Our customers still spray large housings and racks by hand, in closed booths full of solvent mist. We want to offer them a six-axis painting robot with covered drives, on its own stand, that carries the spray gun.

1. We expect to sell 300 a year.
2. It carries 10 kg at the tool flange, and bears 200 N there when that load is sped up.
3. The wrist's centre, where its first two axes cross, reaches at least 2.3 m from the swivel axis, over 270° of swing.
4. The first three axes reach 112°/s. The wrist's axes, counted outward, reach 465, 350 and 535°/s.
5. The wrist can turn the gun back by 120° from the arm's line, to paint inside edges.
6. The gun has two M6 threads 28 mm apart, and hoses of 8, 8 and 4 mm. On some lines no hose may hang outside the wrist.
7. It changes between two colours without anyone swapping a hose.
8. The gun returns to the same path within 2 mm.
9. Booth air can carry solvent vapour, which nothing electrical may ignite. A test house will certify this.
10. The control cabinet stands outside the booth, with 400 V drives and 24 V. Compressed air is at hand.
11. Four M20 floor anchors are already set, at 580 × 860 mm. The fixed base stays within 1,000 × 1,050 mm.
12. Robot and stand together weigh at most 850 kg, and are placed by crane.
13. After a month without power it still knows its position.
14. We are a machine builder with a general machine shop. We won't buy permanent metal moulds for this volume, and of gears we can only generate straight spur teeth.

**Design reasoning**

### What full reach asks of the shoulder

The worst steady load is the arm stretched out level. I estimate 39 kg for the horizontal arm and 17 kg for the wrist, plus the 10 kg payload. With the lower arm's own weight that makes about 1,570 N·m about the shoulder line, of which some 630 N·m acts about the elbow. Both are estimates to be tested.

The arms are 1,100 and 1,620 mm long, and the wrist's axis runs 160 mm above the elbow. With 140° between the arms, the wrist's centre is √(1,100² + 1,628² + 2 × 1,100 × 1,628 × cos 34.4°) = 2,610 mm from the shoulder. The shoulder line crosses the swivel axis, so that is also the reach.

### Keeping the elbow's drive off the elbow

A motor at the elbow is the simple layout. But motor and reducer weigh 32 kg, which adds 32 × 9.81 × 1.03 = 320 N·m at the shoulder, and the shoulder must still carry the elbow's 630 N·m. 

I set both drives face to face on the shoulder line instead. One turns the vertical arm. The other turns a 205 mm crank, whose rod runs behind that arm to the tail of the horizontal one. The crank then takes the elbow's 630 N·m straight to the swivel. The price is range: a parallelogram loses its lever as it folds, to 205 × sin 30° = 103 mm at 30°. The controller keeps the arms between 30° and 140°.

### Springs for the rest

The shoulder is left with 1,570 − 630 = 940 N·m. Each drive gives 7 N·m × 156 less losses, or 930 N·m. A counterweight of 440 N·m on a 0.4 m lever would weigh 112 kg and use up what the mass limit leaves. Two tension springs inside the arm do it: near full reach each pulls 2.5 kN, 88 mm from the shoulder line, so together they give 440 N·m. About 500 N·m remains for the motor.

### Little play from the swivel at the gun

At 2.83 m, small play at the swivel shows. A ring gear of 171 teeth, module 3, sits outside a 300 × 420 mm crossed-roller bearing, and a 17-tooth pinion runs round it. At 1,000 N·m the teeth carry 1,000 / 0.2565 = 3.9 kN. The pinion therefore has a needle bearing below the mesh as well as the gearbox above. The gearbox stands on a plate that swings about a dowel. A fitter turns an eccentric until 0.02 mm of play is left, which is 0.02 × 2,830 / 256.5 = 0.22 mm at the tool flange. The gearbox's own play comes on top.

### A wrist with a hole through it

An ordinary wrist has a cross axle where the hoses want to go. I use two joints set at 35° to the line, with a wedge between them. They bend by 4 × 35 = 140° and leave a 46 mm way through the middle. Three 400 W motors in the arm's tail drive it through long shafts, so their weight lies close to the elbow.

Inside, rings with angled teeth carry the motion round each bend. We can't generate such teeth, so they are ball-milled into steel bought hardened and tempered, and shims take up their play. Crossed-roller bearings carry the shells.

Ten kilograms held 88 mm beyond the flange loads the bend drive by at most 98 × (0.247 + 0.096) = 34 N·m, with the longest levers about its first and second joint, against 56 N·m rated. The shells' own weight comes on top.

### Castings and sheet at 300 a year

Without metal moulds, the large hollow pieces are sand cast. Foot, swivel frame and crank are ductile iron. Arms, rod, covers and two wrist shells are aluminium A356, heat-treated. Their sides have draft, and machined faces carry about 3 mm of stock. Walls are 8 mm in the vertical arm and 5 mm in the arm tube and covers.

The stand is laser- and plasma-cut plate, folded and welded. Its sole reaches past the walls, so the anchors at 860 mm stay open to a spanner. Shafts and wrist rings are turned. Motors, reducers, bearings, seals and air fittings are bought.

### Keeping vapour away from sparks

Flameproof housings on six motors would be heavy, three of them out on the arm. I fill the rooms with clean air instead. It enters the foot, passes a duct and three sealed conduits, sweeps the motors under both side covers and in the arm's tail, and leaves through a valve at each. Flow switches time the purge before anything is switched on, and pressure switches sit in the stop circuit.

### Cables, hoses and paint

Round the swivel axis the harness lies in a 1,460 mm coil that winds like a clock spring. One conduit climbs inside the vertical arm, between the springs, and crosses the elbow. Air regulators sit on one side of that arm, and on the other a changer with four valves: two paints, solvent and air. Gun hoses normally hang outside the wrist. For lines that forbid this, a capped port in the arm tube leads them through the 46 mm way.

### Stops

Polyurethane bumpers meet each main axis about a degree past its range. The elbow's takes 250 J at 25 kN, where a nose on the rod strikes it.

### Building and servicing it

Foot and swivel are joined on an assembly stand, so the harness can be laid from below before the sole plate closes the foot. This base is bolted to the welded stand, and the crank and the vertical arm follow. The horizontal arm is built on the bench and hung on one elbow shaft. The wrist then slides on, before the covers and the air fittings. Its three splines have different lengths, so they enter one after another. The arm's harness unplugs behind a cover on the duct, and a hatch opens over the wrist motors' plugs.

### Check against the brief

- **Payload and 200 N:** met on estimated weights. With 200 N the elbow needs about 815 N·m and the shoulder about 605, against 930. With the wrist straight, its worst pose, the bend drive needs 200 × sin 35° × (0.218 + 0.080) = 34 N·m. All 17 kg of the wrist at the second joint would add 17 × 9.81 × 0.079 = 13, in all 47 against 56. Starting peaks of 2,325 N·m must be agreed with the maker of the 1,600 N·m reducers.
- **Reach and swing:** met, 2.61 m against 2.3 and 300° against 270°.
- **Speed:** met for each axis alone except the swivel. That makes 111.8 of 112°/s at 3,000 rpm, so its motor must be cleared for 3,005. The shoulder and elbow make 115°/s, and roll needs 3,250 rpm of the 5,000 allowed. Roll and bend together at full speed, in the adding sense, would need 6,830 rpm, and roll and spin 5,590 rpm, so the controller must slow them.
- **Turning back:** met, 140° against 120°.
- **Gun and hoses:** met, with two M6 screws 28 mm apart and with hoses outside, where each wrist axis is held to half a turn either way. Inside, the three hoses fit the 46 mm way, but how they flex and twist there is to be tested.
- **Two colours:** met, with a valve for each paint.
- **Path within 2 mm:** to be tested. The bend pinion's 0.1 mm of play can show as up to 0.1 / 35.6 × (309 + 167) = 1.3 mm at the gun's nozzle when its load reverses. The other axes add theirs, so all six must be summed before release, and the wrist's spur teeth cut closer if that passes 2 mm.
- **Vapour:** to be certified; purge times and surface temperatures must be worked out first.
- **Supply:** met, with 400 V motors, 24 V brakes and one purge-air inlet.
- **Anchors and base:** met, with holes at 580 × 860 mm. The base takes about 850 × 930 of 1,000 × 1,050 mm, which leaves 150 mm for the mating plugs.
- **Mass and crane:** met by the budget of 630 + 121 = 751 kg, against 850; to be weighed. It hangs from two M16 eyes, rated 700 kg each, under a spreader beam.
- **Month without power:** not shown yet. 7 Ah over 730 h allows 9.6 mA, and the turn counter's draw must be worked out and measured.
- **Volume and shop:** no metal mould is needed. Whether our shop can mill 276 angled tooth gaps a robot, 82,800 a year, is open until the time for each is known.

Weak spots remain. The elbow conduit bends tighter than is usual and is a wear part, whose flexing life must be tested before release. The bend shaft's coupling is rated 45 N·m, so that motor's peak must stay under 2.3 times its rating. An unbraked full-speed run bottoms the swivel's stop, whose buffers are then replaced. This stays open: the energy and the lug's strength must be calculated, and larger buffers fitted to suit. The first aluminium castings should be cut open to look for voids.

design.py (build123d, millimetres) builds the pieces and their assembly, and ends with product, the parts list, where each made piece names the folder of its shop programs. Its other words: bodies: what moves as one, the first standing still; joins: how the copies of a body hold; joints: a tree, each at 0 in the pose drawn; loops: pins that close a linkage; couples: gears, screws, belts and cables; springs: their two ends; cables: drawn only; order: each copy with the way it comes from, and how far; show: about six seconds of the product at work; stands: false if it is held, hung or bolted down; mounted: what a wall, door or bench holds; yearly: how many are made in a year; spec: the ratings, loads, sizes and flows of such a product; drives: what moves each axis; tools: tool points with their payload; harnesses: wires and cables with their ends, holds and runs, cut to length. Part 1 of 5:

FILE: design.py
"""Six-axis painting robot with a parallel rod and a hollow three-shell wrist, on its plinth."""
import math
from functools import cache

from build123d import *


# ---------------------------------------------------------------- axes and pose
SHOULDER_Z, LOWER_L, UPPER_L, UPPER_RISE, CRANK_L = 670, 1100, 1620, 160, 205
OBLIQUE, WEDGE_L, TOOL_L = 35, 84, 80
SWIVEL, LEAN, PITCH, ROLL, BEND, SPIN = -27, 30, -55.5, 45, 50, -75
# The controller's ranges: swivel, lean of the vertical arm, angle between the two arms, and the horizontal arm's highest pitch
SWIVEL_RANGE, LEAN_RANGE, OPENING_RANGE, PITCH_LIMIT = (-150, 150), (-70, 75), (30, 140), 35
OVERRUN, BUMPER, BUMPER_STUD = 1, 63, 14  # degrees from a range's end to its bumper, whose length is its diameter
STOCK = 3  # on the faces of a casting that are machined
FIT, MILLED_FIT = 0.04, 0.18  # clearance of a turned and of a milled pilot, on the diameter
PRESS, SEAT_PRESS = 0.02, 0.03  # of a bearing's journal, m5, and of its seat in aluminium, N7
DOWEL_SLOT = 1.5  # a second dowel's slot is so much longer than wide
THIN_PRESS, THIN_FIT = 0.005, 0.01  # a thin-section bearing's grip on its journal, j5, and its play in its seat, H6
THREAD_PITCH = {3: 0.5, 4: 0.7, 5: 0.8, 6: 1, 8: 1.25, 10: 1.5, 12: 1.75, 16: 2, 20: 1.5, 24: 3, 32: 1.5}
TAP_DRILL = {3: 2.5, 4: 3.3, 5: 4.2, 6: 5, 8: 6.8, 10: 8.5, 12: 10.2, 16: 14, 20: 18.5, 24: 21, 32: 30.5}


def polar(r, angle, centre=(0, 0)):
    return centre[0] + r * math.cos(math.radians(angle)), centre[1] + r * math.sin(math.radians(angle))


def circle_of(count, r, start=0, centre=(0, 0)):
    return [polar(r, start + 360 * k / count, centre) for k in range(count)]


def corners(a, b, centre=(0, 0)):
    return [(centre[0] + i * a, centre[1] + j * b) for i, j in ((1, 1), (-1, 1), (-1, -1), (1, -1))]


def mirrored(half):
    """A whole outline from its right half."""
    return half + [(-p[0], *p[1:]) for p in reversed(half) if p[0]]


# ---------------------------------------------------------------- plinth and foot
PLINTH_X, PLINTH_Y, PLINTH_SHIFT, PLINTH_CUT, PLINTH_H = 740, 800, 30, 45, 250
PLINTH_TOP_T, PLINTH_WALL_T, PLINTH_SOLE_T, PLINTH_BEND_R = 30, 6, 10, 10
FLOOR_HOLES = corners(290, 430)
FOOT_X, FOOT_Y, FOOT_PAD_H, FOOT_FLANGE_H = 660, 750, 48, 32
FOOT_BOLTS = corners(285, 285)
DRUM_R, DRUM_BORE_R, DRUM_STEP_Z, DRUM_H = 338, 317, 135, 224
DECK_Z, DECK_T, DECK_HOLE_R, RING_SEAT_R = 164, 20, 115, 243
SOLE_R, SOLE_RECESS, SOLE_HOLE_R, SOLE_FLANGE_H, SOLE_T, SOLE_SCREWS = 300, 10, 270, 24, 3, circle_of(16, 286, 11.25)
FOOT_PLUGS = [(-45, 331, 206), (135, 332, 177), (-120, 338, 86)]  # bearing, radius, height: the gear room's level check and drain, the purge's test port
GREASE_FILLER = (-285, 0)  # in the swivel's floor: 5 l of fluid grease GP00K cover 60% of the teeth's width
BOX_X, BOX_W, BOX_H, BOX_MOUTH = 385, 400, 135, (300, 80)
BOX_MID_Z = 68
BOX_SCREWS = [(y, BOX_MID_Z + z) for y in (-165, 0, 165) for z in (-52, 52)]
POWER_Y, SIGNAL_Y, SWITCH_Y, PURGE_Y = 0, -55, 55, 115  # along the connector plate
PLATE_T, GASKET_T, GASKET_GAP = 8, 2, 1.5  # the gaskets are squeezed by a quarter
STOP_X, STOP_Z, STOP_H, STOP_SEAT = -336, 168, 50, 44
STOP_PAD_Z, STOP_SCREWS = STOP_Z - STOP_H / 2 - 2, corners(24, 12, (0, STOP_Z))
STOP_TURN, STOP_R, STOP_BACK = 160, 388, 85  # the swivel's angle at which buffer and bumper stand in line, and the bumper's seat then
SLEW_BORE, SLEW_D, SLEW_H, SLEW_Z = 300, 420, 50, 180
SLEW_OUTER_SCREWS, SLEW_INNER_SCREWS = circle_of(12, 197), circle_of(12, 164, 15)
RING_MODULE, RING_TEETH, PINION_TEETH, RING_Z, RING_H = 3, 171, 17, 183, 39.2
RING_SCREWS = circle_of(12, 231, 15)
RING_THIN, RING_SET = 0.12, 0.3  # the teeth are cut thin, and the pinion is set in until 0.02 of play is left
DRIVE_1 = (0, RING_SET - RING_MODULE * (RING_TEETH + PINION_TEETH) / 2)
SLEW_NIPPLE = (164, 0)
PINION_H, PINION_BORE = RING_H + 4, 24.95  # shrunk onto the gearbox's keyed shaft
STUB_D, STUB_L, STUB_RECESS_D, STUB_BEARING_D, STUB_BEARING_W = 39.99, 13, 33, 47, 12  # the pinion's journal, 40 h5 in HK4012

# ---------------------------------------------------------------- swivel
FLOOR_Z, FLOOR_TOP, FLOOR_HOLE_D = 230, 250, 100
FLOOR_FACED_Y, FLOOR_FACED_R = 150, 176  # the band and the circle of its top that are milled
SWIVEL_X, CHEEK_R, CHEEK_IN, CHEEK_OUT, CHEEK_WEB, CHEEK_RIM, CHEEK_EDGE_Z = 335, 240, 195, 235, 18, 25, 590
COVER_WALL, COVER_Y, BULGE_X, SKIRT_Z, BULGE_Z = 5, 436, 104, 224, 195
COVER_FACE, WEB_FACE, RIM_Z, RIM_RISE = CHEEK_OUT + GASKET_GAP, CHEEK_IN + CHEEK_WEB, FLOOR_TOP + 22, 6
STRIP_T, STRIP_GAP = 12, 8  # the foam strip between floor and cover is squeezed by a third
COVER_SCREW_TURNS, SCALLOP_W, SCALLOP_DEEP = (15, 45, 75, 105, 135, 165), 22, 5  # each head lies in a scallop of the cheek's inner edge
COVER_SCREWS = [*(polar(227, a, (0, SHOULDER_Z)) for a in COVER_SCREW_TURNS), *corners(322, 135, (0, 425))]
COVER_BOLT_Z, COVER_BOLT_Y = 420, 308
COVER_BOLTS, COVER_DOWELS = mirrored([(276, COVER_BOLT_Z)]), mirrored([(322, 470)])
COVER_PAD, COVER_PAD_Z = (43, 25), 253
GEARBOX_PILOT, GEARBOX_L, GEARBOX_SCREWS = 62, 96, circle_of(4, 41, 45)
GEARBOX_PAD_Z, GEARBOX_Z, GEARBOX_PLATE = 246, 256, (124, 48)
GEARBOX_PLATE_SCREWS, GEARBOX_PIVOT, ECCENTRIC_AT = corners(80, 20), (-108, 0), (108, 0)
ECCENTRIC_D, ECCENTRIC_H, ECCENTRIC = 20, 7, 1
STIRRUP_HALF, STIRRUP_GAP, STIRRUP_BOSS_R = (61, 18), 31, 27.5  # the bracket of the pinion's outer bearing
STIRRUP_Z, STIRRUP_HEAD_Z = RING_Z - 1 - STUB_L - GEARBOX_Z, -70.5  # its underside and its screws' seats, from the gearbox's flange
STIRRUP_SCREWS, STIRRUP_DOWELS = mirrored([(46, 0)]), [(54, 11), (-54, -11)]
PINION_SHIFT = 5.5  # pinion and bracket are lowered this far out of mesh, past the ring gear's teeth, and then pushed in
PINION_WAY, STIRRUP_WAY = (0, DRIVE_1[1] - 5), (STIRRUP_HALF[0] + 5, STIRRUP_HALF[1] + 5, (0, DRIVE_1[1] - 3))  # through the floor
PINION_WAY_D = 60
REDUCER_Y, REDUCER_PILOT, REDUCER_D, REDUCER_FLANGE, REDUCER_L = 145, 202, 238, (40, 66), 100
REDUCER_SCREWS, OUTPUT_SCREWS, OUTPUT_PILOT = circle_of(12, 111, 15), circle_of(8, 66, 22.5), 168  # to be matched to the reducer maker's drawing
MOTOR_SEAT, MOTOR_W, MOTOR_L, MOTOR_PILOT, MOTOR_SHAFT = 114, 130, 165, 110, 24  # 130 mm servo flange
MOTOR_SCREWS = circle_of(4, 72.5, 45)
EYE_Y, MARK_X = 213, 22  # the robot is lifted by both eyes, from a spreader beam
GLAND_AT, PURGE_VALVE_AT, PURGE_VALVE_L = (-210, 455), (150, 780), 46  # the air's way in and out, with the motors between
DUCT_X, DUCT_HALF, DUCT_WALL, DUCT_R, DUCT_FLANGE, DUCT_TOP = -25, (80, 60), 5, 10, (105, 68), 510
DUCT_SCREWS, DUCT_GLANDS, DUCT_CLAMP_Z = corners(93, 52), mirrored([(28, GLAND_AT[1])]), 285
HAND_HOLE_Z, HAND_HOLE_HALF, HAND_HOLE_R, DUCT_COVER_HALF, DUCT_COVER_T = 402, (36, 72), 9, (50, 86), 4  # over the duct's clamp and plug pairs
DUCT_COVER_SCREWS = [(y, z) for y in (-43, 43) for z in (-76, 0, 76)]
DUCT_FOOT, LID_Z = FLOOR_TOP + GASKET_GAP + PLATE_T, DUCT_TOP + GASKET_GAP
PANEL_T, PANEL_Z, PANEL_HALF, PANEL_FOLDS, PANEL_RISE = 2, (252, 578), 228, (105, 185), 14
PANEL_SCREWS = [(y, z) for y in (-213, 213) for z in (272, 415, 538)]
GUARD_T, GUARD_SCREWS = 3, [(-70, 552), (70, 552)]
GUARD_NOTCH_HALF, GUARD_NOTCH_Z, FRONT_DROP = 45, 560, 60  # room for the rod at the back, and in front for the arm on its bumper
LUG_W, LUG_X, BUFFER_AT = 70, 360, (384, STOP_Z)
BAR_HALF, BAR_Z, LUG_SCREWS, LUG_DOWELS = 110, (211, 251), mirrored([(50, 240), (96, 240)]), mirrored([(73, 241)])
STRIKER_HALF, STRIKER_R, STRIKER_Y, BUMPER_Y = 28, 185, -176, -161  # the shoulder's stop
ANCHOR_T, ANCHOR_RISE, ANCHOR_TOE, ANCHOR_HALF, ANCHOR_BEND_R = 10, 90, 89, 225, 15
SPRING_Y, SPRING_TOP_Y, SPRING_TOP = 58, 53, (-70, 890)  # the springs lean together as the arm narrows
SPRING_D, SPRING_WIRE, SPRING_COILS = 66, 12, 58  # 23.1 N/mm: 0.9 kN each with the arm upright, 2.7 kN at full lean
SPRING_BUSH_D, SPRING_BOSS_Y, SPRING_PIN_Y = 25, 70, 100
ROLLER_D, ROLLER_W = 52, 22.6  # each hook hangs on a grooved roller
ANCHOR_Y = SPRING_Y + ROLLER_W / 2
ANCHOR_SCREWS = [(x, 124) for x in (-205, -165, 165, 205)]
BOARD_W, BOARD_H, BOARD_T, BOARD_AT, BOARD_LIFT = 150, 100, 1.6, (30, 380), 20
BOARD_HOLES = corners(70, 45)
BATTERY_AT, BATTERY_SCREWS = (185, 380), [(0, -48), (0, 48)]

# ---------------------------------------------------------------- arms
LOWER_ROWS = [(205, -140, 120, 123), (305, -157, 117.5, 118), (600, -176, 110, 103), (930, -156, 97, 103), (1160, -140, 88, 84)]  # z, front, back, half width
LOWER_WALL, CHANNEL_X, CHANNEL_HALF, FORK_HALF, EAR_Y, EAR_R = 8, 74, 50, 62, 94, 50
LEG_Y, NEAR_LEG_IN, HUB_R = (97, 120), 105, 112
CRANK_R, CRANK_RIM = 216, -39
CRANK_HUB_Y, CRANK_BOSS_Y, CRANK_BOSS_R = 123, 20, 35  # the hub and the solid arm that carries the rod's pin
POST_L = round(SHOULDER_Z - polar(CRANK_L, PITCH_LIMIT + OVERRUN)[1] - CRANK_BOSS_R - 1 - BUMPER - FLOOR_TOP - ANCHOR_T)  # of the crank's stop
EAR_FOOT, EAR_PAD_AT, PAD_SCREWS = (-200, 860), (-175, 75), mirrored([(37, 0)])  # the elbow's stops as it closes
ELBOW_BUMPER_D, ELBOW_BUMPER_L, ELBOW_BUMPER_Z, CROSS_WALL_T, FORK_ROOT_Z = 100, 50, 932, 16, 990  # its stop as it opens, which the rod's nose meets
GUIDE_X, GUIDE_Y = -52, 17.5  # two ribs on that stop's wall keep the conduit in the middle, between the springs
JOURNAL_D, JOURNAL_Y = 50 - PRESS, LEG_Y[1] + 1  # the leg's bearing 6010 floats on the crank, g6
CRANK_HOLES = circle_of(8, 135, 22.5)  # for the machining fixture
TRUNNION_D, TRUNNION_SCREWS, JACK_HOLES = 45, circle_of(4, 31, 45), circle_of(2, 31)  # journal and jacking threads
PIN_D, PIN_L, PIN_THREAD, SHORT_THREAD, ROD_EYE_R, ROD_EYE_W = 20, 80, 24, 13, 33, 30
ELBOW_BUMPER_X = CHANNEL_X - ELBOW_BUMPER_L  # its face lies flush with the channel's floor, clear of the rod's flanges as the elbow closes
ROD_NOSE_L = round(polar(CRANK_L, OPENING_RANGE[1] + OVERRUN)[1]) - CHANNEL_X
ROD_NOSE_ROOT, ROD_NOSE_FACE = (12.5, 28), (11, 18)  # half width and half height of the nose on the rod's upper eye
ROD_BEARING_D, ROD_SEAT_W, ROD_RECESS_D = 42, 21, 52  # SL04 5004 between its two snap rings
ROD_ROWS = [(20, 13, 17, 17), (200, 34, 10, 26), (450, 47, 21, 33), (650, 47, 21, 33), (900, 34, 20, 26), (1080, 13, 17, 17)]  # z, half width, front, back; low down, the flanges clear the springs
HOUSING_HALF, HOUSING_DEEP, HOUSING_WALL, TAIL_X, TAIL_SLOPE = 97, 93, 6, 230, 12
KEEL_Y, CLEVIS_Y = (23, 58), (20, 40)
ELBOW_BEARING_Y = (32, 50)
BARREL_R, BARREL_WAIST, BARREL_BORE, KEEL_BACK_T = 43, (29, 12), 44, 8  # the hub that joins the keels, waisted for the conduit
ELBOW_SHAFT_D, ELBOW_SHAFT_END, ELBOW_SCREW_Y, ELBOW_SHIM_T = 34.99, 74, 86, 1  # 35 h6, through both cones
GLAND_PAD_Z, ARM_GLAND_AT, ARM_PURGE_VALVE_AT = 79, (-52, 0), (-325, 40)  # in the housing's floor
HATCH_Y, HATCH_T, HATCH_AT, HATCH_HALF, WINDOW_HALF = 102, 4, (-185, UPPER_RISE), (115, 66), (97, 48)  # over the wrist motors' plugs
HATCH_SCREWS = [(x, z) for x in (-104, 0, 104) for z in (-57, 57)]
BULKHEAD_X, BULKHEAD_T = -400, 12
FRONT_HALF, TUBE_FLANGE, TUBE_FLANGE_T = 100, (97, 91, 10), 16  # the housing's raised front; half width, half depth and corner cut of the joint
TUBE_ROWS = [(BULKHEAD_X, 88, 26), (-1405, 65, 22), (-1450, 76, 26), (-1500, 76, 26)]  # x, half width, corner cut
TUBE_WALL = 5
TUBE_SCREWS = corners(85, 77)
TUBE_DOWELS = [(76, 0), (-76, 0)]
TAIL_SCREWS = [*corners(87, 45), *corners(45, 85)]
TAIL_COVER_T = 5
ADAPTER_SCREWS = [*corners(65, 50), *corners(50, 65)]
NIPPLE_AT = (-1472, UPPER_RISE + 28)
HOUSING_CLAMP, TUBE_CLAMP, TUBE_PAD_Y = (-320, UPPER_RISE), (-950, UPPER_RISE), 80
HOSE_PORT_AT, HOSE_PORT_Y = (-675, UPPER_RISE - 18), 86  # where hoses enter that are led through the hollow wrist
EARTH_AT, EARTH_Z, ARM_CLAMP_AT, BOND_AT = (220, 0), DECK_Z - DECK_T + 2, (0, 390), (-20, 100)  # holds of the harness
BRIDGE_W, BRIDGE_T, BRIDGE_FLANGE, BRIDGE_DROP, BRIDGE_SCREWS = 40, 4, 34, 105, [(24, -11), (24, 11)]
FOOT_BRIDGE = Rot(0, 0, 40) * Pos(262, 0, DECK_Z - DECK_T) * Rot(0, 0, 180)  # the two ends of the harness's coil round axis 1
SWIVEL_BRIDGE, COIL_RISE = Pos(-36, -48, FLOOR_Z - 5) * Rot(0, 0, -90), 20
VALVE_PLATE_Y, VALVE_PLATE_T, VALVE_PLATE_Z, VALVE_PLATE_HALF, VALVE_PLATE_BEND_R = 122, 6, 735, (114, 114), 8
ARM_GATE_Y, ARM_GATE_Z = 110, 520
VALVE_SEAT_Y, VALVE_PLATE_SCREWS = 102, corners(60, 102)
PLATE_CLAMPS = {(95, 95): -150, (-95, -95): 25}  # place and turn
REGULATORS, METER_AT, FILTER_AT = [(-88, 40), (45, 40)], (-46, -55), (40, -58)

# ---------------------------------------------------------------- wrist; z runs from the crossing of axes 4 and 5 toward the wedge
SHELL_R, WRIST_BORE_R, BRIM_Z, SEAM_Z, MOUTH_Z, MOUTH_R = 84, 23, 10, 20, 28, 69
ADAPTER_Z, ADAPTER_T, ADAPTER_SPIGOT = -108, 12, (128, 40)
ROLL_BEARING_Z, NOSE_END_Z, NOSE_R, NOSE_RECESS_D, FLANGE_R = -58, -62, 52, 22, 48
POCKET_D, POCKET_Z, MOUTH_STEP_Z, MOUTH_RIM_R, COLLAR_RIM_R, NOSE_RIM_R = 119, -118, 24.5, 60.5, 65.5, 50.5
CLAMP_GAP = 0.2  # each retainer bears on its bearing's ring, and stays this far off the housing
SHIM_T = 0.5  # as drawn; the fitter picks the shims that take the play out of each angled mesh, and a pair's sum nips its ring by 0.02
SPUR_MODULE, SLEEVE_TEETH, ROLL_TEETH, SPUR_THIN, FACE_GAP = 1.25, 57, 89, 0.05, 0.502  # an angled ring's gap is in pitches
INNER_FACE_TEETH, BEND_FACE_TEETH, COUPLING_FACE_TEETH = 20, 30, 48
FLAT_CONE, STEEP_CONE = 90 - OBLIQUE / 2, 90 - OBLIQUE
# Each wrist drive: bearing round the arm's axis, distance from it, back face of its gear, gearhead ratio, width of its teeth
WRIST_DRIVES = {"roll": (45, SPUR_MODULE * (ROLL_TEETH - PINION_TEETH) / 2, -80, 8, 10),
                "bend": (-45, SPUR_MODULE * (SLEEVE_TEETH + PINION_TEETH) / 2, -100, 15, 16),
                "spin": (-135, SPUR_MODULE * (SLEEVE_TEETH + PINION_TEETH) / 2, -113, 10, 12)}
SHAFTS = [polar(r, a) for a, r, *_ in WRIST_DRIVES.values()]
COLLAR_SCREWS, CARRIER_SCREWS, ROLL_GEAR_SCREWS = circle_of(8, 69.3, 22.5), circle_of(12, 51.5, 15), circle_of(12, 60.7)
MOUTH_SCREWS, HUB_SCREWS, NOSE_SCREWS = circle_of(8, 64.5, 22.5), circle_of(6, 44, 30), circle_of(6, 47.5, 30)
MOUTH_DOWEL, HUB_DOWEL, IDLER_BEARING_Z, CARRIER_Z = [(64.5, 0)], [(44, 0)], 23.5, -67
DRIVE_PIN_Z, FLANGE_SCREWS, TOOL_HOLES = -59.5, circle_of(16, 29.5, 11.25), circle_of(8, 42.5, 22.5)
BRACKET_SCREWS, TOOL_KEY = [p for p in TOOL_HOLES if abs(p[0]) < abs(p[1])], (22, 5, 2)
PIN_HOLES, FLANGE_PLUGS = circle_of(8, 35.5, 22.5), circle_of(8, 38)[2:7]
TOOL_DOWELS = [PIN_HOLES[0], PIN_HOLES[3]]  # not opposite, so the bracket fits one way only
SLEEVE_CLIP_R, SLEEVE_CLIP_Z = 38.7, (ROLL_BEARING_Z + 2.5, ROLL_BEARING_Z + 4)  # the groove behind the bend sleeve's bearing
WEDGE_R, WEDGE_BAND_Z = 82.5, 34
WEDGE_BOSS_R, WEDGE_FLOOR_Z, WEDGE_GROOVE_Z = 52, 46, 52.5
SCOOP_Y, SCOOP_LEAN, SCOOP_FLOOR, WEDGE_SCREWS, WEDGE_DOWELS = 74, 10, -7, [(-22, 0), (14, -2), (48, -18)], [(-8, 58), (-8, -58)]
GEARHEAD_Z, GEARHEAD_L, GEARHEAD_SCREWS = -UPPER_L - BULKHEAD_X - BULKHEAD_T, 85, circle_of(4, 26, 45)  # 60 mm frame
WRIST_MOTOR_L, WRIST_MOTOR_SCREWS = 125, circle_of(4, 35, 45)
PINION_TAIL_Z, PINION_JOURNAL, NEEDLE_D, NEEDLE_W = ADAPTER_Z - ADAPTER_T - ADAPTER_SPIGOT[1], 15.99, 22, 16  # 16 h6 in HK1616
SPLINE_MODULE, SPLINE_TEETH, SPLINE_THIN, SPLINE_Z = 0.5, 27, 0.03, PINION_TAIL_Z - 14  # a sliding fit
SPLINE_L = {"roll": 12, "spin": 14, "bend": 16}  # so they enter one after the other
SHAFT_END_L, SHAFT_SOCKET, SHAFT_FRONT_Z, SHAFT_BACK_Z, BELLOWS_L, BELLOWS_HUB = 30, 25, SPLINE_Z + 4, GEARHEAD_Z + 14, 68, 26
SHAFT_TUBE_Z = SHAFT_BACK_Z + BELLOWS_L - BELLOWS_HUB
SHAFT_TUBE_L = SHAFT_FRONT_Z - SHAFT_END_L - SHAFT_TUBE_Z
STEADY_Z, STEADY_T, STEADY_SCREWS = -192, 3, [(0, -55), (0, 55)]
BRACKET_T, BRACKET_Y, GUN_Z, GUN_TILT = 4, 62, 88, 25
GUN_SCREWS = circle_of(2, 14, 90 - GUN_TILT, (0, GUN_Z))

# ---------------------------------------------------------------- frames of the links
PLINTH = Pos(PLINTH_SHIFT, 0, 0)
FOOT = Pos(0, 0, PLINTH_H)
TURRET = FOOT * Rot(0, 0, SWIVEL)
SHOULDER = TURRET * Pos(0, 0, SHOULDER_Z)
LOWER = SHOULDER * Rot(0, -LEAN, 0)
CRANK = SHOULDER * Rot(0, PITCH, 0)
ROD = CRANK * Pos(CRANK_L, 0, 0) * Rot(0, -PITCH - LEAN, 0)
UPPER = LOWER * Pos(0, 0, LOWER_L) * Rot(0, LEAN + PITCH, 0)
TAIL = Pos(TAIL_X, 0, UPPER_RISE) * Rot(0, 90 - TAIL_SLOPE, 0) * Rot(0, 0, 90)  # in the arm's frame
WRIST = UPPER * Pos(-UPPER_L, 0, UPPER_RISE) * Rot(0, -90, 0)
TILT, FLIP = Rot(0, OBLIQUE, 0), Rot(180, 0, 0)
MITRE = Pos(0, 0, WEDGE_L) * Rot(0, -OBLIQUE, 0)  # in a wedge half's frame
SCOOP = Pos(0, SCOOP_Y) * Rot(SCOOP_LEAN, 0, 0)  # in the mitre's frame
SHELL = WRIST * Rot(0, 0, ROLL)
WEDGE_A = SHELL * TILT * Rot(0, 0, BEND)
WEDGE_B = WEDGE_A * MITRE * FLIP * MITRE.inverse()
NOSE = WEDGE_B * Rot(0, 0, BEND) * TILT.inverse()
FLANGE = NOSE * Rot(0, 0, -SPIN)
TOOL = FLANGE * Pos(0, 0, -TOOL_L) * FLIP
GUN = TOOL * Pos(0, BRACKET_Y - BRACKET_T - 22, GUN_Z) * Rot(0, GUN_TILT, 0)
NEAR, FAR = Rot(90, 0, 0), Rot(-90, 0, 0)  # turn z outward along the shoulder line
CUT, KEEP = Mode.SUBTRACT, Mode.INTERSECT
ORIGIN, QUARTERS = (Location(),), [Rot(0, 0, 90 * k) for k in range(4)]


# ================================================================ features
def spots(way, level, points=((0, 0),), frame=Location()):
    """Places on the face that looks along way, each with its z pointing out of the face."""
    turn = {"+Z": (0, 0, 0), "-Z": (180, 0, 0), "+X": (0, 90, 0), "-X": (0, -90, 0), "+Y": (-90, 0, 0), "-Y": (90, 0, 0)}[way]
    k = "XYZ".index(way[1])
    return [frame * Location((*p[:k], level, *p[k:]), turn) for p in points]


def on(frames, face, level, points=((0, 0),)):
    return [place for frame in frames for place in spots(face, level, points, frame)]


def both_sides(y, points=((0, 0),), frame=Location()):
    return spots("-Y", -y, points, frame) + spots("+Y", y, points, frame)


def shifted(points, by):
    return [(p[0] + by[0], p[1] + by[1], *p[2:]) for p in points]


def octagon(a, b, cut):
    return mirrored([(a - cut, -b), (a, cut - b), (a, b - cut), (a - cut, b)])


def across(axis, level):
    """The sketch plane square to an axis; its coordinates are the other two, in order."""
    return {"X": Plane.YZ.offset(level), "Y": Plane.XZ.offset(-level), "Z": Plane.XY.offset(level)}[axis]


def outline(points, plane=Plane.XY, r=0):
    """A polygon whose corners are rounded by r, or by a point's third number."""
    with BuildSketch(plane) as sketch:
        Polygon(*(p[:2] for p in points), align=None)
        for p in points:
            if radius := p[2] if len(p) > 2 else r:
                fillet(sketch.vertices().sort_by_distance((*p[:2], 0))[0], radius)
    return sketch.sketch


def prism(points, axis, start, end, r=0, mode=Mode.ADD):
    extrude(outline(points, across(axis, start), r), end - start, dir=getattr(Axis, axis).direction, mode=mode)


def lobe(centre, r, *rest):
    """An outline that runs anticlockwise from a round end through the other points."""
    def touch(p, side):
        reach, way = math.dist(p, centre), math.degrees(math.atan2(p[1] - centre[1], p[0] - centre[0]))
        return way + side * math.degrees(math.acos(r / reach))
    first, last = touch(rest[-1], 1), touch(rest[0], -1)
    arc = [polar(r, first + (last - first) % 360 * f, centre) for f in (0, 0.5, 1)]
    with BuildSketch(Plane.XZ) as sketch:
        with BuildLine():
            ThreePointArc(*arc)
            Polyline(arc[2], *rest, arc[0])
        make_face()
    return sketch.sketch


def web(sketch, y0, y1, mode=Mode.ADD):
    extrude(sketch.moved(Pos(0, y0, 0)), y1 - y0, dir=(0, 1, 0), mode=mode)


def broken(profile, edge):
    """A turned profile (r, z), anticlockwise, with a lead-in chamfer on each square outside corner; a third number overrides it."""
    points = []
    for a, b, c in zip(profile[-1:] + profile, profile, profile[1:] + profile[:1]):
        size, into, out = b[2] if len(b) > 2 else edge, Vector(b[:2]) - Vector(a[:2]), Vector(c[:2]) - Vector(b[:2])
        if size and b[0] and into.cross(out).Z > 0 and abs(into.dot(out)) < 1e-9 and min(into.length, out.length) > 2 * size:
            points += [tuple(Vector(b[:2]) + way.normalized() * size)[:2] for way in (-into, out)]
        else:
            points.append(b[:2])
    return points


def turned(profile, at=ORIGIN, edge=0.5, mode=Mode.ADD):
    with BuildPart() as round_body:
        revolve(outline(broken(profile, edge), Plane.XZ), Axis.Z)
    with Locations(*at):
        add(round_body.part, mode=mode)


def cast_round(profile, r, at=ORIGIN, mode=Mode.ADD):
    """A revolved cast shape, its corners rounded as in outline()."""
    with BuildPart() as round_body:
        revolve(outline(profile, Plane.XZ, r), Axis.Z)
    with Locations(*at):
        add(round_body.part, mode=mode)


def band(r0, r1, z0, z1):
    return [(r0, z0), (r1, z0), (r1, z1), (r0, z1)]


def boss(at, d, z0, z1, edge=0):
    turned(band(0, d / 2, z0, z1), at, edge)


def drilled(at, d, depth, above=0):
    turned(band(0, d / 2, -depth, above), at, 0, CUT)


def counterbored(at, d, depth, head_d, above):
    """A clearance hole under a screw's seat, and room for its head above."""
    turned([(0, -depth), (d / 2, -depth), (d / 2, 0), (head_d / 2, 0), (head_d / 2, above), (0, above)], at, 0, CUT)


def seat(at, d, depth, lead=0.5):
    """A bored seat with its lead-in."""
    turned([(0, -depth), (d / 2, -depth), (d / 2, -lead), (d / 2 + lead, 0), (0, 0)], at, 0, CUT)


def tapped(at, m, depth):
    """A blind thread, drilled three pitches deeper."""
    r, end = TAP_DRILL[m] / 2, -depth - 3 * THREAD_PITCH[m]
    turned([(0, end - 0.6 * r), (r, end), (r, -depth), (m / 2, -depth), (m / 2, 0), (0, 0)], at, 0, CUT)


def key_shape(at, length, width, z0, z1, mode=Mode.ADD):
    """A round-ended parallel key, or its pocket, along the place's x."""
    with BuildSketch(Plane(at).offset(z0)) as sketch:
        SlotOverall(length, width)
    extrude(sketch.sketch, z1 - z0, mode=mode)


def hole_and_slot(at, d, depth):
    """They take the mating piece's two dowels. The slot points at the hole, so the dowels' distance may stray"""
    hole, slot = at
    drilled([hole], d, depth)
    key_shape(Plane(slot.position, hole.position - slot.position, Plane(slot).z_dir).location, d + DOWEL_SLOT, d, -depth, 0, CUT)


def keyway(width, reach, z0, z1):
    prism(band(0, reach, -width / 2, width / 2), "Z", z0, z1, mode=CUT)


def stepped(steps, at=ORIGIN):
    """Turns away what lies beyond a row of steps (r, z) that starts on an end face."""
    turned([*steps, (steps[-1][0], steps[0][1])], at, 0, CUT)


def zero_dot(at):
    """Each axis has two dots or notches, which meet at its zero."""
    turned([(0, -3.2), (2, -2), (2, 3), (0, 3)], at, 0, CUT)


def zero_notch(frame, x, z0, z1):
    key_shape(frame * Pos(x + math.copysign(9, x), 0), 20, 5, z0, z1, CUT)


def grease_port(at, depth, recess=11):
    counterbored(at, 6, min(depth, 7), recess, 12)  # M6
    drilled(at, TAP_DRILL[6], depth)


def folded(line, t, r):
    """The section of sheet t thick that lies left of a polyline, bent with inside radius r."""
    right, left = [], []
    for k, p in enumerate(line):
        ways = [(Vector(b) - Vector(a)).normalized() for a, b in zip(line[max(k - 1, 0):k + 1], line[max(k, 1):k + 2])]
        mean, turn = (ways[0] + ways[-1]).normalized(), ways[0].cross(ways[-1]).Z
        radii = (0, 0) if len(ways) == 1 else (r + t, r) if turn > 0 else (r, r + t)
        right.append((*p, radii[0]))
        left.append((p[0] - mean.Y * t / mean.dot(ways[0]), p[1] + mean.X * t / mean.dot(ways[0]), radii[1]))
    return right + left[::-1]


def spur(module, teeth, z, thinner, tip=1.0, root=1.25):
    """A 20 degree involute wheel with a tooth on +x."""
    r = module * teeth / 2
    base, low, high = r * math.cos(math.radians(20)), r - root * module, r + tip * module

    def half(at):
        roll = math.acos(min(base / at, 1))
        return math.degrees((math.pi * module / 2 - thinner) / (2 * r) + math.tan(math.radians(20)) - math.radians(20) - math.tan(roll) + roll)
    start, arcs = max(base, low), 2 if base > low else 1
    radii = [start + (high - start) * k / (2 * arcs) for k in range(2 * arcs + 1)]
    edges = []
    for k in range(teeth):
        a = 360 * k / teeth
        for side in (-1, 1):
            flank = [polar(q, a + side * half(q)) for q in radii]
            edges += [Edge.make_three_point_arc(*flank[2 * i:2 * i + 3]) for i in range(arcs)]
            edges += [Edge.make_line(polar(low, a + side * half(low)), flank[0])] if base > low else []
        edges += [Edge.make_line(polar(high, a - half(high)), polar(high, a + half(high))),
                  Edge.make_line(polar(low, a + half(low)), polar(low, a + 360 / teeth - half(low)))]
    return Face(Wire(edges)).moved(Pos(0, 0, z))


def cone_at(teeth, cone, modules):
    """The half angle of the cone that lies so many modules above an angled ring's pitch cone."""
    return math.radians(cone) + math.atan(2 * modules * math.sin(math.radians(cone)) / teeth)


def tip(r, teeth, cone):
    """How far from the apex, along the axis, the tips of an angled ring lie at radius r."""
    return r / math.tan(cone_at(teeth, cone, 0.9))


def gap_section(teeth, cone, distance):
    """One flank of a tooth gap (spherical involute, 24 degrees) as root, pitch and top point, at a distance from the apex."""
    pitch_cone = math.radians(cone)
    base = math.asin(math.sin(pitch_cone) * math.cos(math.radians(24)))

    def involute(g):
        g = max(g, base)
        return math.acos(min(math.cos(g) / math.cos(base), 1)) / math.sin(base) - math.acos(min(math.tan(base) / math.tan(g), 1))
    points = []
    for g in (cone_at(teeth, cone, h) for h in (-1.1, 0, 1.1)):
        a = FACE_GAP * math.pi / teeth + involute(g) - involute(pitch_cone)
        ray = Vector(math.sin(g) * math.cos(a), math.sin(g) * math.sin(a), -math.cos(g))
        points.append(ray * (distance / ray.dot(Vector(math.sin(pitch_cone), 0, -math.cos(pitch_cone)))))
    return points


def face_teeth(apex, teeth, cone, r0, r1, phase):
    """Cuts straight bevel teeth into the end of a tube that lies below apex; phase, in pitches, turns the first gap from +x."""
    wires = []
    for r in (r0 - 3, r1 + 3):
        left = gap_section(teeth, cone, r / math.sin(math.radians(cone)))
        right = [Vector(p.X, -p.Y, p.Z) for p in reversed(left)]
        wires.append(Wire([Edge.make_three_point_arc(*left), Edge.make_line(left[2], right[0]), Edge.make_three_point_arc(*right), Edge.make_line(right[2], left[0])]))
    with Locations(*(apex * Rot(0, 0, 360 * (k + phase) / teeth) for k in range(teeth))):
        add(Solid.make_loft(wires, ruled=True), mode=CUT)


# ================================================================ plinth
PLINTH_WALL_LINE = [(0, -PLINTH_Y / 2 + 8), *octagon(PLINTH_X / 2 - 8, PLINTH_Y / 2 - 8, PLINTH_CUT - 4)[:4], (0, PLINTH_Y / 2 - 8)]


def make_plinth_sole():
    with BuildPart() as sole:
        prism(octagon(PLINTH_X / 2 + 5, PLINTH_Y / 2 + 65, 45), "Z", 0, PLINTH_SOLE_T, 10)
        prism(octagon(PLINTH_X / 2 - 55, PLINTH_Y / 2 - 55, PLINTH_CUT), "Z", 0, PLINTH_SOLE_T, 20, CUT)
        drilled(spots("+Z", PLINTH_SOLE_T, FLOOR_HOLES), 22, PLINTH_SOLE_T)
    return sole.part


def make_plinth_wall():
    with BuildPart() as wall:
        prism(folded(PLINTH_WALL_LINE, PLINTH_WALL_T, PLINTH_BEND_R), "Z", PLINTH_SOLE_T, PLINTH_H - PLINTH_TOP_T)
    return wall.part


def make_plinth_top():
    with BuildPart() as top:
        prism(octagon(PLINTH_X / 2, PLINTH_Y / 2, PLINTH_CUT), "Z", -PLINTH_TOP_T, 0, 20)
        drilled(ORIGIN, 600, PLINTH_TOP_T)
        drilled(spots("+Z", 0, shifted(FOOT_BOLTS, (-PLINTH_SHIFT, 0))), 24, PLINTH_TOP_T)  # M24
    return top.part


# ================================================================ foot and axis 1
@cache
def foot_casting():
    """The foot as cast, with stock on the faces that are machined."""
    with BuildPart() as foot:
        half = FOOT_X / 2
        loft([outline(octagon(half - k, half - k, 28), across("Z", z), 12) for k, z in ((0, -STOCK), (2, FOOT_PAD_H - 3))], ruled=True)
        for y in (-1, 1):
            turned([(0, -STOCK), (half - 10, -STOCK), (half - 12, FOOT_FLANGE_H - 4), (half - 16, FOOT_FLANGE_H), (0, FOOT_FLANGE_H)],
                   [Pos(0, y * (FOOT_Y / 2 - half + 10))], 0)
        turned([(0, 20), (30, 20), (28, FOOT_PAD_H), (0, FOOT_PAD_H)], spots("+Z", 0, FOOT_BOLTS), 0)
        cast_round([(0, -STOCK), (DRUM_R, -STOCK), (DRUM_R - 3, DRUM_STEP_Z, 4), (DRUM_R - 7, DRUM_STEP_Z + 5, 4), (DRUM_R - 9, DRUM_H + STOCK), (0, DRUM_H + STOCK)], 0)
        loft([outline(band(200, BOX_X + more * STOCK, k - BOX_W / 2, BOX_W / 2 - k), across("Z", z), 12) for k, more, z in ((0, 1.5, -STOCK), (4, 0.6, BOX_H - 2))], ruled=True)
        loft([outline(band(STOP_X - k, -300, -w, w), across("Z", z)) for k, w, z in ((6, 46, -STOCK), (2, 40, 204))], ruled=True)
        cast_round([(0, DECK_Z), (178, DECK_Z, 4), (182, RING_Z + STOCK), (RING_SEAT_R, RING_Z + STOCK), (RING_SEAT_R + 3, DECK_Z, 4), (DRUM_BORE_R + 0.5, DECK_Z, 4),
                    (DRUM_BORE_R + 2, DRUM_H + 10), (0, DRUM_H + 10)], 0, mode=CUT)  # gear room
        under = DECK_Z - DECK_T
        cast_round([(0, -10), (DRUM_R - 13, -10), (DRUM_R - 19, under, 8), (DECK_HOLE_R + 1, under), (DECK_HOLE_R, DECK_Z + 1), (0, DECK_Z + 1)], 0, mode=CUT)  # cable room
        prism(corners(BOX_MOUTH[0] / 2, BOX_MOUTH[1] / 2, (0, BOX_MID_Z)), "X", 300, BOX_X + 10, 12, CUT)
        prism(corners(BOX_W / 2 - 16, 53, (0, BOX_MID_Z - 1)), "X", 200, BOX_X - 20, 10, CUT)
        cast_round([(SOLE_HOLE_R, SOLE_RECESS - STOCK), (SOLE_R - STOCK, SOLE_RECESS - STOCK), (SOLE_R - STOCK, -STOCK), (DRUM_R - 10, -STOCK),
                    (DRUM_R - 10, SOLE_FLANGE_H), (SOLE_HOLE_R, SOLE_FLANGE_H, 5)], 0)  # flange of the sole plate
    return foot.part


PLUG_SEATS = [spots("+X", r, [(0, z)], Rot(0, 0, turn))[0] for turn, r, z in FOOT_PLUGS]
STOP_SEATS = [spots(way, side * STOP_BACK, [(STOP_R, STOP_Z)], Rot(0, 0, side * STOP_TURN))[0] for way, side in (("+Y", -1), ("-Y", 1))]
STOP_FACE = [polar(STOP_BACK, STOP_TURN + 90, polar(STOP_R + k * (BUMPER / 2 + 2), STOP_TURN)) for k in (-1, 1)]


def make_foot():
    with BuildPart() as foot:
        add(foot_casting())
        prism(band(-400, BOX_X, -400, 400), "Z", 0, DRUM_H, mode=KEEP)
        drilled(spots("+Z", RING_Z), 560, 0, 2 * STOCK)
        seat(spots("+Z", RING_Z), SLEW_D + 0.1, RING_Z - SLEW_Z)
        prism(band(STOP_X - 10, STOP_X, -60, 60), "Z", STOP_PAD_Z, DRUM_H, mode=CUT)
        drilled(spots("+Z", FOOT_PAD_H, FOOT_BOLTS), 25, FOOT_PAD_H)
        drilled(spots("+Z", RING_Z, SLEW_OUTER_SCREWS), 12, 40)  # M12
        drilled(spots("+Z", RING_Z, RING_SCREWS), 10, 40)  # M10
        tapped(spots("-Z", 0, BRIDGE_SCREWS, FOOT_BRIDGE), 6, 10)
        drilled(spots("-Z", EARTH_Z, [EARTH_AT]), 50, 0, 5)
        tapped(spots("-Z", EARTH_Z, [EARTH_AT]), 6, 13)  # blind, under the ring gear's seat
        tapped(spots("+X", BOX_X, BOX_SCREWS), 6, 13)
        drilled(spots("-X", STOP_X, STOP_SCREWS[:2]), 12, 22)  # M12
        tapped(spots("-X", STOP_X, STOP_SCREWS[2:]), 12, 19)
        drilled(spots("-Z", 0), 2 * SOLE_R, SOLE_RECESS)
        drilled(spots("-Z", SOLE_RECESS, SOLE_SCREWS), 6, SOLE_FLANGE_H - SOLE_RECESS)  # M6
        drilled(PLUG_SEATS, 20, 20)  # M20 x 1.5
        zero_dot(spots("-X", 9 - DRUM_R, [(0, DRUM_H - 6)]))
    return foot.part


def make_sole_plate():
    with BuildPart() as plate:
        boss(ORIGIN, 2 * SOLE_R - 2, -SOLE_T, 0)
        drilled(spots("+Z", 0, SOLE_SCREWS), 6.6, SOLE_T)
    return plate.part


def make_sole_gasket():
    with BuildPart() as gasket:
        turned(band(SOLE_HOLE_R + 2, SOLE_R - 1, -GASKET_T, 0), edge=0)
        drilled(spots("+Z", 0, SOLE_SCREWS), 6.6, GASKET_T)
    return gasket.part


def make_connector_plate():
    with BuildPart() as plate:
        prism(corners(180, 62, (0, BOX_MID_Z)), "X", 0, PLATE_T, 8)
        drilled(spots("+X", PLATE_T, BOX_SCREWS), 6.6, PLATE_T)
        for y, d in ((POWER_Y, 32), (SIGNAL_Y, 20), (SWITCH_Y, 20), (PURGE_Y, 20)):  # threads of pitch 1.5
            drilled(spots("+X", PLATE_T, [(y, BOX_MID_Z)]), d, PLATE_T)
    return plate.part


def make_connector_gasket():
    with BuildPart() as gasket:
        prism(corners(180, 62, (0, BOX_MID_Z)), "X", 0, GASKET_T, 8)
        prism(corners(BOX_MOUTH[0] / 2, BOX_MOUTH[1] / 2, (0, BOX_MID_Z)), "X", 0, GASKET_T, 12, CUT)
        drilled(spots("+X", GASKET_T, BOX_SCREWS), 6.6, GASKET_T)
    return gasket.part


def make_stop_block():
    with BuildPart() as block:
        half = [(STOP_X, STOP_FACE[0][1]), (*STOP_FACE[0], 10), STOP_FACE[1]]
        prism(half + [(x, -y, *r) for x, y, *r in reversed(half)], "Z", STOP_Z - STOP_H / 2, STOP_Z + STOP_H / 2)
        counterbored(spots("-X", STOP_X - STOP_SEAT, STOP_SCREWS), 13.5, STOP_SEAT, 20, 60)
        tapped(STOP_SEATS, 10, BUMPER_STUD + 2)
    return block.part


def make_ring_gear():
    with BuildPart() as gear:
        extrude(spur(RING_MODULE, RING_TEETH, 0, RING_THIN), RING_H, dir=(0, 0, 1))
        seat(spots("-Z", 0), SLEW_D + 0.1, RING_H, 1)
        counterbored(spots("+Z", RING_H - 11, RING_SCREWS), 11, RING_H, 18, 11)
    return gear.part


def make_swivel_pinion():
    """Its stub runs in a needle bearing under the mesh, which takes the larger part of the teeth's force off the gearbox."""
    with BuildPart() as pinion:
        extrude(spur(RING_MODULE, PINION_TEETH, 0, RING_THIN), PINION_H, dir=(0, 0, 1))
        turned([(STUB_RECESS_D / 2, -STUB_L), (STUB_D / 2, -STUB_L, 1), (STUB_D / 2, 0, 0), (STUB_RECESS_D / 2, 0, 0)])
        seat(spots("+Z", PINION_H), PINION_BORE, PINION_H)
        keyway(8, 15.8, 0, PINION_H)  # DIN 6885 for a 25 shaft
    return pinion.part


def stirrup_plan():
    x, y = STIRRUP_HALF
    slope = math.radians(40)
    apex = STIRRUP_BOSS_R / math.cos(slope)
    side = [(0, apex, STIRRUP_BOSS_R), ((apex - y) / math.tan(slope), y, 10), (x, y, 6)]
    return outline(mirrored([(a, -b, r) for a, b, r in side] + side[::-1]), across("Z", STIRRUP_Z))


def make_pinion_bracket():
    """A stirrup under the gearbox plate, in the gearbox's frame; it follows when the backlash is set."""
    with BuildPart() as bracket:
        top, floor = GEARBOX_PAD_Z - GEARBOX_Z, STIRRUP_Z + STUB_BEARING_W
        extrude(stirrup_plan(), top - STIRRUP_Z)
        prism(corners(STIRRUP_GAP, STIRRUP_BOSS_R), "Z", floor, top, mode=CUT)
        seat(spots("-Z", STIRRUP_Z), STUB_BEARING_D - PRESS, STUB_BEARING_W)
        counterbored(spots("-Z", STIRRUP_HEAD_Z, STIRRUP_SCREWS), 13, top - STIRRUP_HEAD_Z, 20, 20)
        drilled(spots("+Z", top, STIRRUP_DOWELS), 6, 12)
    return bracket.part


# ================================================================ swivel
def cover_plan(inset):
    """A side cover seen from above, from its joint face outward."""
    return mirrored([(SWIVEL_X - inset, -CHEEK_OUT + inset, 0), (SWIVEL_X - 2 - inset, -272 + 0.4 * inset), (292 - 0.3 * inset, -312 + inset),
                     (BULGE_X + 26 - inset, -362 + inset), (BULGE_X + 20 - inset, -414 + 0.4 * inset), (BULGE_X - 0.4 * inset, -COVER_Y + inset)])


def floor_plan(inset, r, mode=Mode.ADD):
    """The swivel's floor reaches out under both covers, to this far from their outsides."""
    wing = [p[:2] for p in cover_plan(inset)]
    prism(wing + [(-x, -y) for x, y in wing], "Z", FLOOR_Z + 2, FLOOR_Z + 2 + STRIP_T, r, mode)


def cheek_outline(inset, bottom):
    x, r = SWIVEL_X - inset, CHEEK_R - inset
    with BuildSketch(Plane.XZ) as sketch:
        with BuildLine():
            ThreePointArc((r, SHOULDER_Z), (0, SHOULDER_Z + r), (-r, SHOULDER_Z))
            Polyline(*mirrored([(r, SHOULDER_Z), (r + 2, SHOULDER_Z - 12 - inset / 2), (x, CHEEK_EDGE_Z - inset / 2), (x, bottom)]))
        make_face()
    return sketch.sketch


def cover_ribs(y0, y1):
    """They reach from a cheek's rim to the cover's two long bolts."""
    for x, z in COVER_BOLTS:
        key_shape(spots("+Y", 0, [(x + math.copysign(20, x), z)])[0], 64, 24, y0, y1)


SHOULDER_SEATS = [spots(way, side * (STRIKER_HALF + BUMPER), [(BUMPER_Y, STRIKER_R)], Pos(0, 0, SHOULDER_Z) * Rot(0, side * OVERRUN - lean, 0))[0]
                  for lean, way, side in zip(LEAN_RANGE, ("-X", "+X"), (1, -1))]

@cache
def frame_casting(stock=0):
    """The swivel frame as cast: a floor and two ribbed cheeks, each with a cup for its reducer."""
    with BuildPart() as frame:
        floor_plan(COVER_WALL + STRIP_GAP, 4)
        prism(corners(SWIVEL_X, CHEEK_OUT - RIM_RISE), "Z", FLOOR_Z + 2, FLOOR_TOP)
        prism(corners(SWIVEL_X, FLOOR_FACED_Y), "Z", FLOOR_Z + 2, FLOOR_TOP + stock)  # under anchors, stop post and duct
        turned(band(0, FLOOR_FACED_R, FLOOR_Z + 2, FLOOR_TOP + stock), edge=0)  # under the slewing screws
        for r0, r1 in ((0, 179), (DRUM_BORE_R, DRUM_BORE_R + 14)):  # seat of the bearing, track of the seal
            turned(band(r0, r1, FLOOR_Z - stock, FLOOR_Z + 4), edge=0)
        prism(band(DRUM_BORE_R + 3, SWIVEL_X, -60, 60), "Z", FLOOR_Z - stock, FLOOR_Z + 4)
        boss(ORIGIN, SLEW_BORE - MILLED_FIT + 2 * stock, FLOOR_Z - 5, FLOOR_Z + 2, 0 if stock else 1)
        drilled(spots("+Z", FLOOR_TOP + stock), FLOOR_HOLE_D, 40)
        face = REDUCER_Y + REDUCER_FLANGE[0] + stock
        for side in (-1, 1):
            web(cheek_outline(0, FLOOR_Z + 4), side * CHEEK_IN, side * (CHEEK_OUT - RIM_RISE))
            web(cheek_outline(0, RIM_Z), side * (CHEEK_OUT - RIM_RISE), side * (CHEEK_OUT + stock))
            web(cheek_outline(CHEEK_RIM, FLOOR_TOP), side * WEB_FACE, side * (CHEEK_OUT + stock), CUT)
            cover_ribs(side * (WEB_FACE - 1), side * (CHEEK_OUT + stock))
            prism(band(-18, 18, SHOULDER_Z + CHEEK_R - 44, SHOULDER_Z + CHEEK_R + 2), "Y", side * CHEEK_IN, side * (CHEEK_OUT - 4), 4)  # pad of the lifting eye
            for (x, z), turn in zip(COVER_SCREWS, (*COVER_SCREW_TURNS, 0, 180, 180, 0)):
                key_shape(Pos(x, 0, z) * FAR * Rot(0, 0, -turn) * Pos(SCALLOP_W / 2, 0), 2 * SCALLOP_W, SCALLOP_W, side * (CHEEK_IN - 1), side * (CHEEK_IN + SCALLOP_DEEP), CUT)
        pad_x, pad_y = (half + 2 for half in GEARBOX_PLATE)
        prism(corners(pad_x, pad_y, DRIVE_1), "Z", FLOOR_Z + 4, GEARBOX_PAD_Z + stock)
        prism(band(-pad_x, pad_x, DRIVE_1[1] + pad_y, -WEB_FACE), "Z", FLOOR_Z + 4, FLOOR_TOP)
        for at in SHOULDER_SEATS:  # brackets of the shoulder's bumpers
            root = -CHEEK_IN - 1 - BUMPER_Y
            extrude(outline([(root, -70), (BUMPER / 2, -28, 5), (BUMPER / 2, 0), (root, 0)], Plane(at * Plane.YZ.location)), BUMPER / 2, both=True)
        on_axis = both_sides(0, [(0, SHOULDER_Z)])
        turned([(0, 167), (130, 167), (142, CHEEK_IN + 1), (0, CHEEK_IN + 1)], on_axis, 0)
        turned([(0, 150), (REDUCER_PILOT / 2 - stock, 150), (REDUCER_PILOT / 2 - stock, face), (124, face), (124, WEB_FACE + 4), (0, WEB_FACE + 4)], on_axis, 0, CUT)
    return frame.part


def make_swivel_frame():
    with BuildPart() as frame:
        add(frame_casting())
        face = REDUCER_Y + REDUCER_FLANGE[0]
        seat(both_sides(face, [(0, SHOULDER_Z)]), REDUCER_PILOT, 5, 1)
        drilled(both_sides(face, shifted(REDUCER_SCREWS, (0, SHOULDER_Z))), 8, 20)  # M8
        drilled(both_sides(CHEEK_OUT, COVER_SCREWS), 9, CHEEK_OUT - CHEEK_IN)
        drilled(both_sides(WEB_FACE, [GLAND_AT]), 32, CHEEK_WEB)  # M32 x 1.5
        drilled(both_sides(WEB_FACE, [PURGE_VALVE_AT]), 20, CHEEK_WEB)  # M20 x 1.5
        tapped(both_sides(CHEEK_OUT, COVER_BOLTS), 8, 20)
        drilled(both_sides(CHEEK_OUT, COVER_DOWELS), 8, 14)
        tapped(spots("+Y", WEB_FACE, shifted(BOARD_HOLES, BOARD_AT) + shifted(BATTERY_SCREWS, BATTERY_AT)), 4, 10)
        tapped(SHOULDER_SEATS, 10, BUMPER_STUD + 2)
        tapped(spots("+Z", FLOOR_TOP, shifted(DUCT_SCREWS, (DUCT_X, 0))), 6, 13)
        drilled(spots("+Z", FLOOR_TOP, [SLEW_NIPPLE]), 6, 20)  # M6
        drilled(spots("+Z", FLOOR_TOP, SLEW_INNER_SCREWS), 13.5, 20)
        drilled(spots("+Z", FLOOR_TOP, ANCHOR_SCREWS + [(x, -y) for x, y in ANCHOR_SCREWS]), 12, 25)  # M12
        drilled(spots("+Z", FLOOR_TOP, [PINION_WAY]), PINION_WAY_D, 20)
        prism(corners(*STIRRUP_WAY), "Z", FLOOR_Z, FLOOR_TOP, 9, CUT)
        drilled(spots("+Z", FLOOR_TOP, [GREASE_FILLER]), 20, 20)  # M20 x 1.5
        tapped(spots("-Z", 0, BRIDGE_SCREWS, SWIVEL_BRIDGE), 6, 10)
        drilled(spots("+Z", GEARBOX_PAD_Z, shifted([*GEARBOX_PLATE_SCREWS, ECCENTRIC_AT], DRIVE_1)), 10, 16)  # M10
        drilled(spots("+Z", GEARBOX_PAD_Z, shifted([GEARBOX_PIVOT], DRIVE_1)), 8, 16)
        for way, x in (("+X", SWIVEL_X), ("-X", -SWIVEL_X)):
            tapped(spots(way, x, PANEL_SCREWS), 6, 13)
        tapped(spots("+X", SWIVEL_X, LUG_SCREWS), 10, 24)
        drilled(spots("+X", SWIVEL_X, LUG_DOWELS), 8, 20)
        zero_dot(spots("-X", -SWIVEL_X, [(0, FLOOR_Z + 8)]) + spots("+Z", SHOULDER_Z + CHEEK_R - 1, [(MARK_X, side * (CHEEK_IN + 5)) for side in (-1, 1)]))
        tapped(spots("+Z", SHOULDER_Z + CHEEK_R + 2, [(0, -EYE_Y), (0, EYE_Y)]), 16, 30)
    return frame.part


def make_gearbox_plate():
    """It swings about its dowel to set the pinion into the ring gear, and is then screwed down from above."""
    with BuildPart() as plate:
        under = GEARBOX_PAD_Z - GEARBOX_Z
        prism(corners(*GEARBOX_PLATE), "Z", under, 0, 12)
        seat(ORIGIN, GEARBOX_PILOT, -under)
        counterbored(spots("-Z", under + 5, GEARBOX_SCREWS), 9, 5, 15, 5)
        drilled(spots("+Z", 0, GEARBOX_PLATE_SCREWS), 12.5, -under)
        drilled(spots("+Z", 0, [GEARBOX_PIVOT]), 8, -under)
        drilled(spots("+Z", 0, STIRRUP_SCREWS), 12, -under)  # M12
        hole_and_slot(spots("+Z", 0, STIRRUP_DOWELS), 6, -under)
        key_shape(Pos(*ECCENTRIC_AT), ECCENTRIC_D + 4 * ECCENTRIC, ECCENTRIC_D, under, 0, CUT)
    return plate.part


def eccentric_blank():
    r, end = (ECCENTRIC_D - MILLED_FIT) / 2, GEARBOX_PAD_Z - GEARBOX_Z + 0.5
    return plain([(0, end), (r, end), (r, 0), (14, 0), (14, ECCENTRIC_H), (0, ECCENTRIC_H)], 0.5)


def spanner_flats(size, z0, z1):
    for side in (-1, 1):
        prism(band(side * size / 2, side * size, -size, size), "Z", z0, z1, mode=CUT)


def make_eccentric_ring():
    """A spanner turns it round its screw, in the slot of the gearbox plate, with the teeth in mesh."""
    with BuildPart() as ring:
        add(eccentric_blank())
        drilled(spots("+Z", ECCENTRIC_H, [(-ECCENTRIC, 0)]), 10.2, 20)
        spanner_flats(24, 2, ECCENTRIC_H)
    return ring.part


def cover_body(inset):
    """A side cover's outside, or the room in it: a faceted skirt, a dome over the reducer and a bulge over the motors."""
    with BuildPart() as body:
        prism(cover_plan(inset), "Z", BULGE_Z - 10 - inset, SHOULDER_Z + 40, 12 - inset)
        roof = [mirrored([(400, 100), (400, CHEEK_EDGE_Z - 47 - drop - 1.3 * inset), (215, CHEEK_EDGE_Z + 88 - drop - 1.3 * inset, 10),
                          (120, SHOULDER_Z + 25 - drop - inset)]) for drop in (0, 56)]
        loft([outline(points, across("Y", y)) for points, y in zip(roof, (-CHEEK_OUT + 6, -COVER_Y - 4))], ruled=True, mode=KEEP)
        eave = [(-CHEEK_OUT + 10, SHOULDER_Z + 8), (-375, SHOULDER_Z - 110), (-375, SHOULDER_Z + 60), (-CHEEK_OUT + 10, SHOULDER_Z + 60)]
        for side in (-1, 1):
            prism(shifted(eave, (0, -1.3 * inset)), "X", side * (BULGE_X + 10 - inset), side * 400, mode=CUT)
        cast_round([(0, CHEEK_OUT - inset), (CHEEK_R - inset, CHEEK_OUT - inset), (CHEEK_R - 2 - inset, 268 - 0.2 * inset, 60 - inset),
                    (182 - 0.8 * inset, 356 - 0.6 * inset, 200 - inset), (BULGE_X - 2 - 0.4 * inset, COVER_Y + 2 - inset, 30 - inset), (0, COVER_Y + 2 - inset)],
                   0, [Pos(0, 0, SHOULDER_Z) * NEAR * Rot(0, 0, -90)])
        if not inset:
            loft([outline(corners(COVER_PAD[0] + k, COVER_PAD[1] + k, (0, COVER_PAD_Z)), across("Y", k - COVER_Y - 2), 6 + k) for k in (0, 3)], ruled=True)
    return body.part
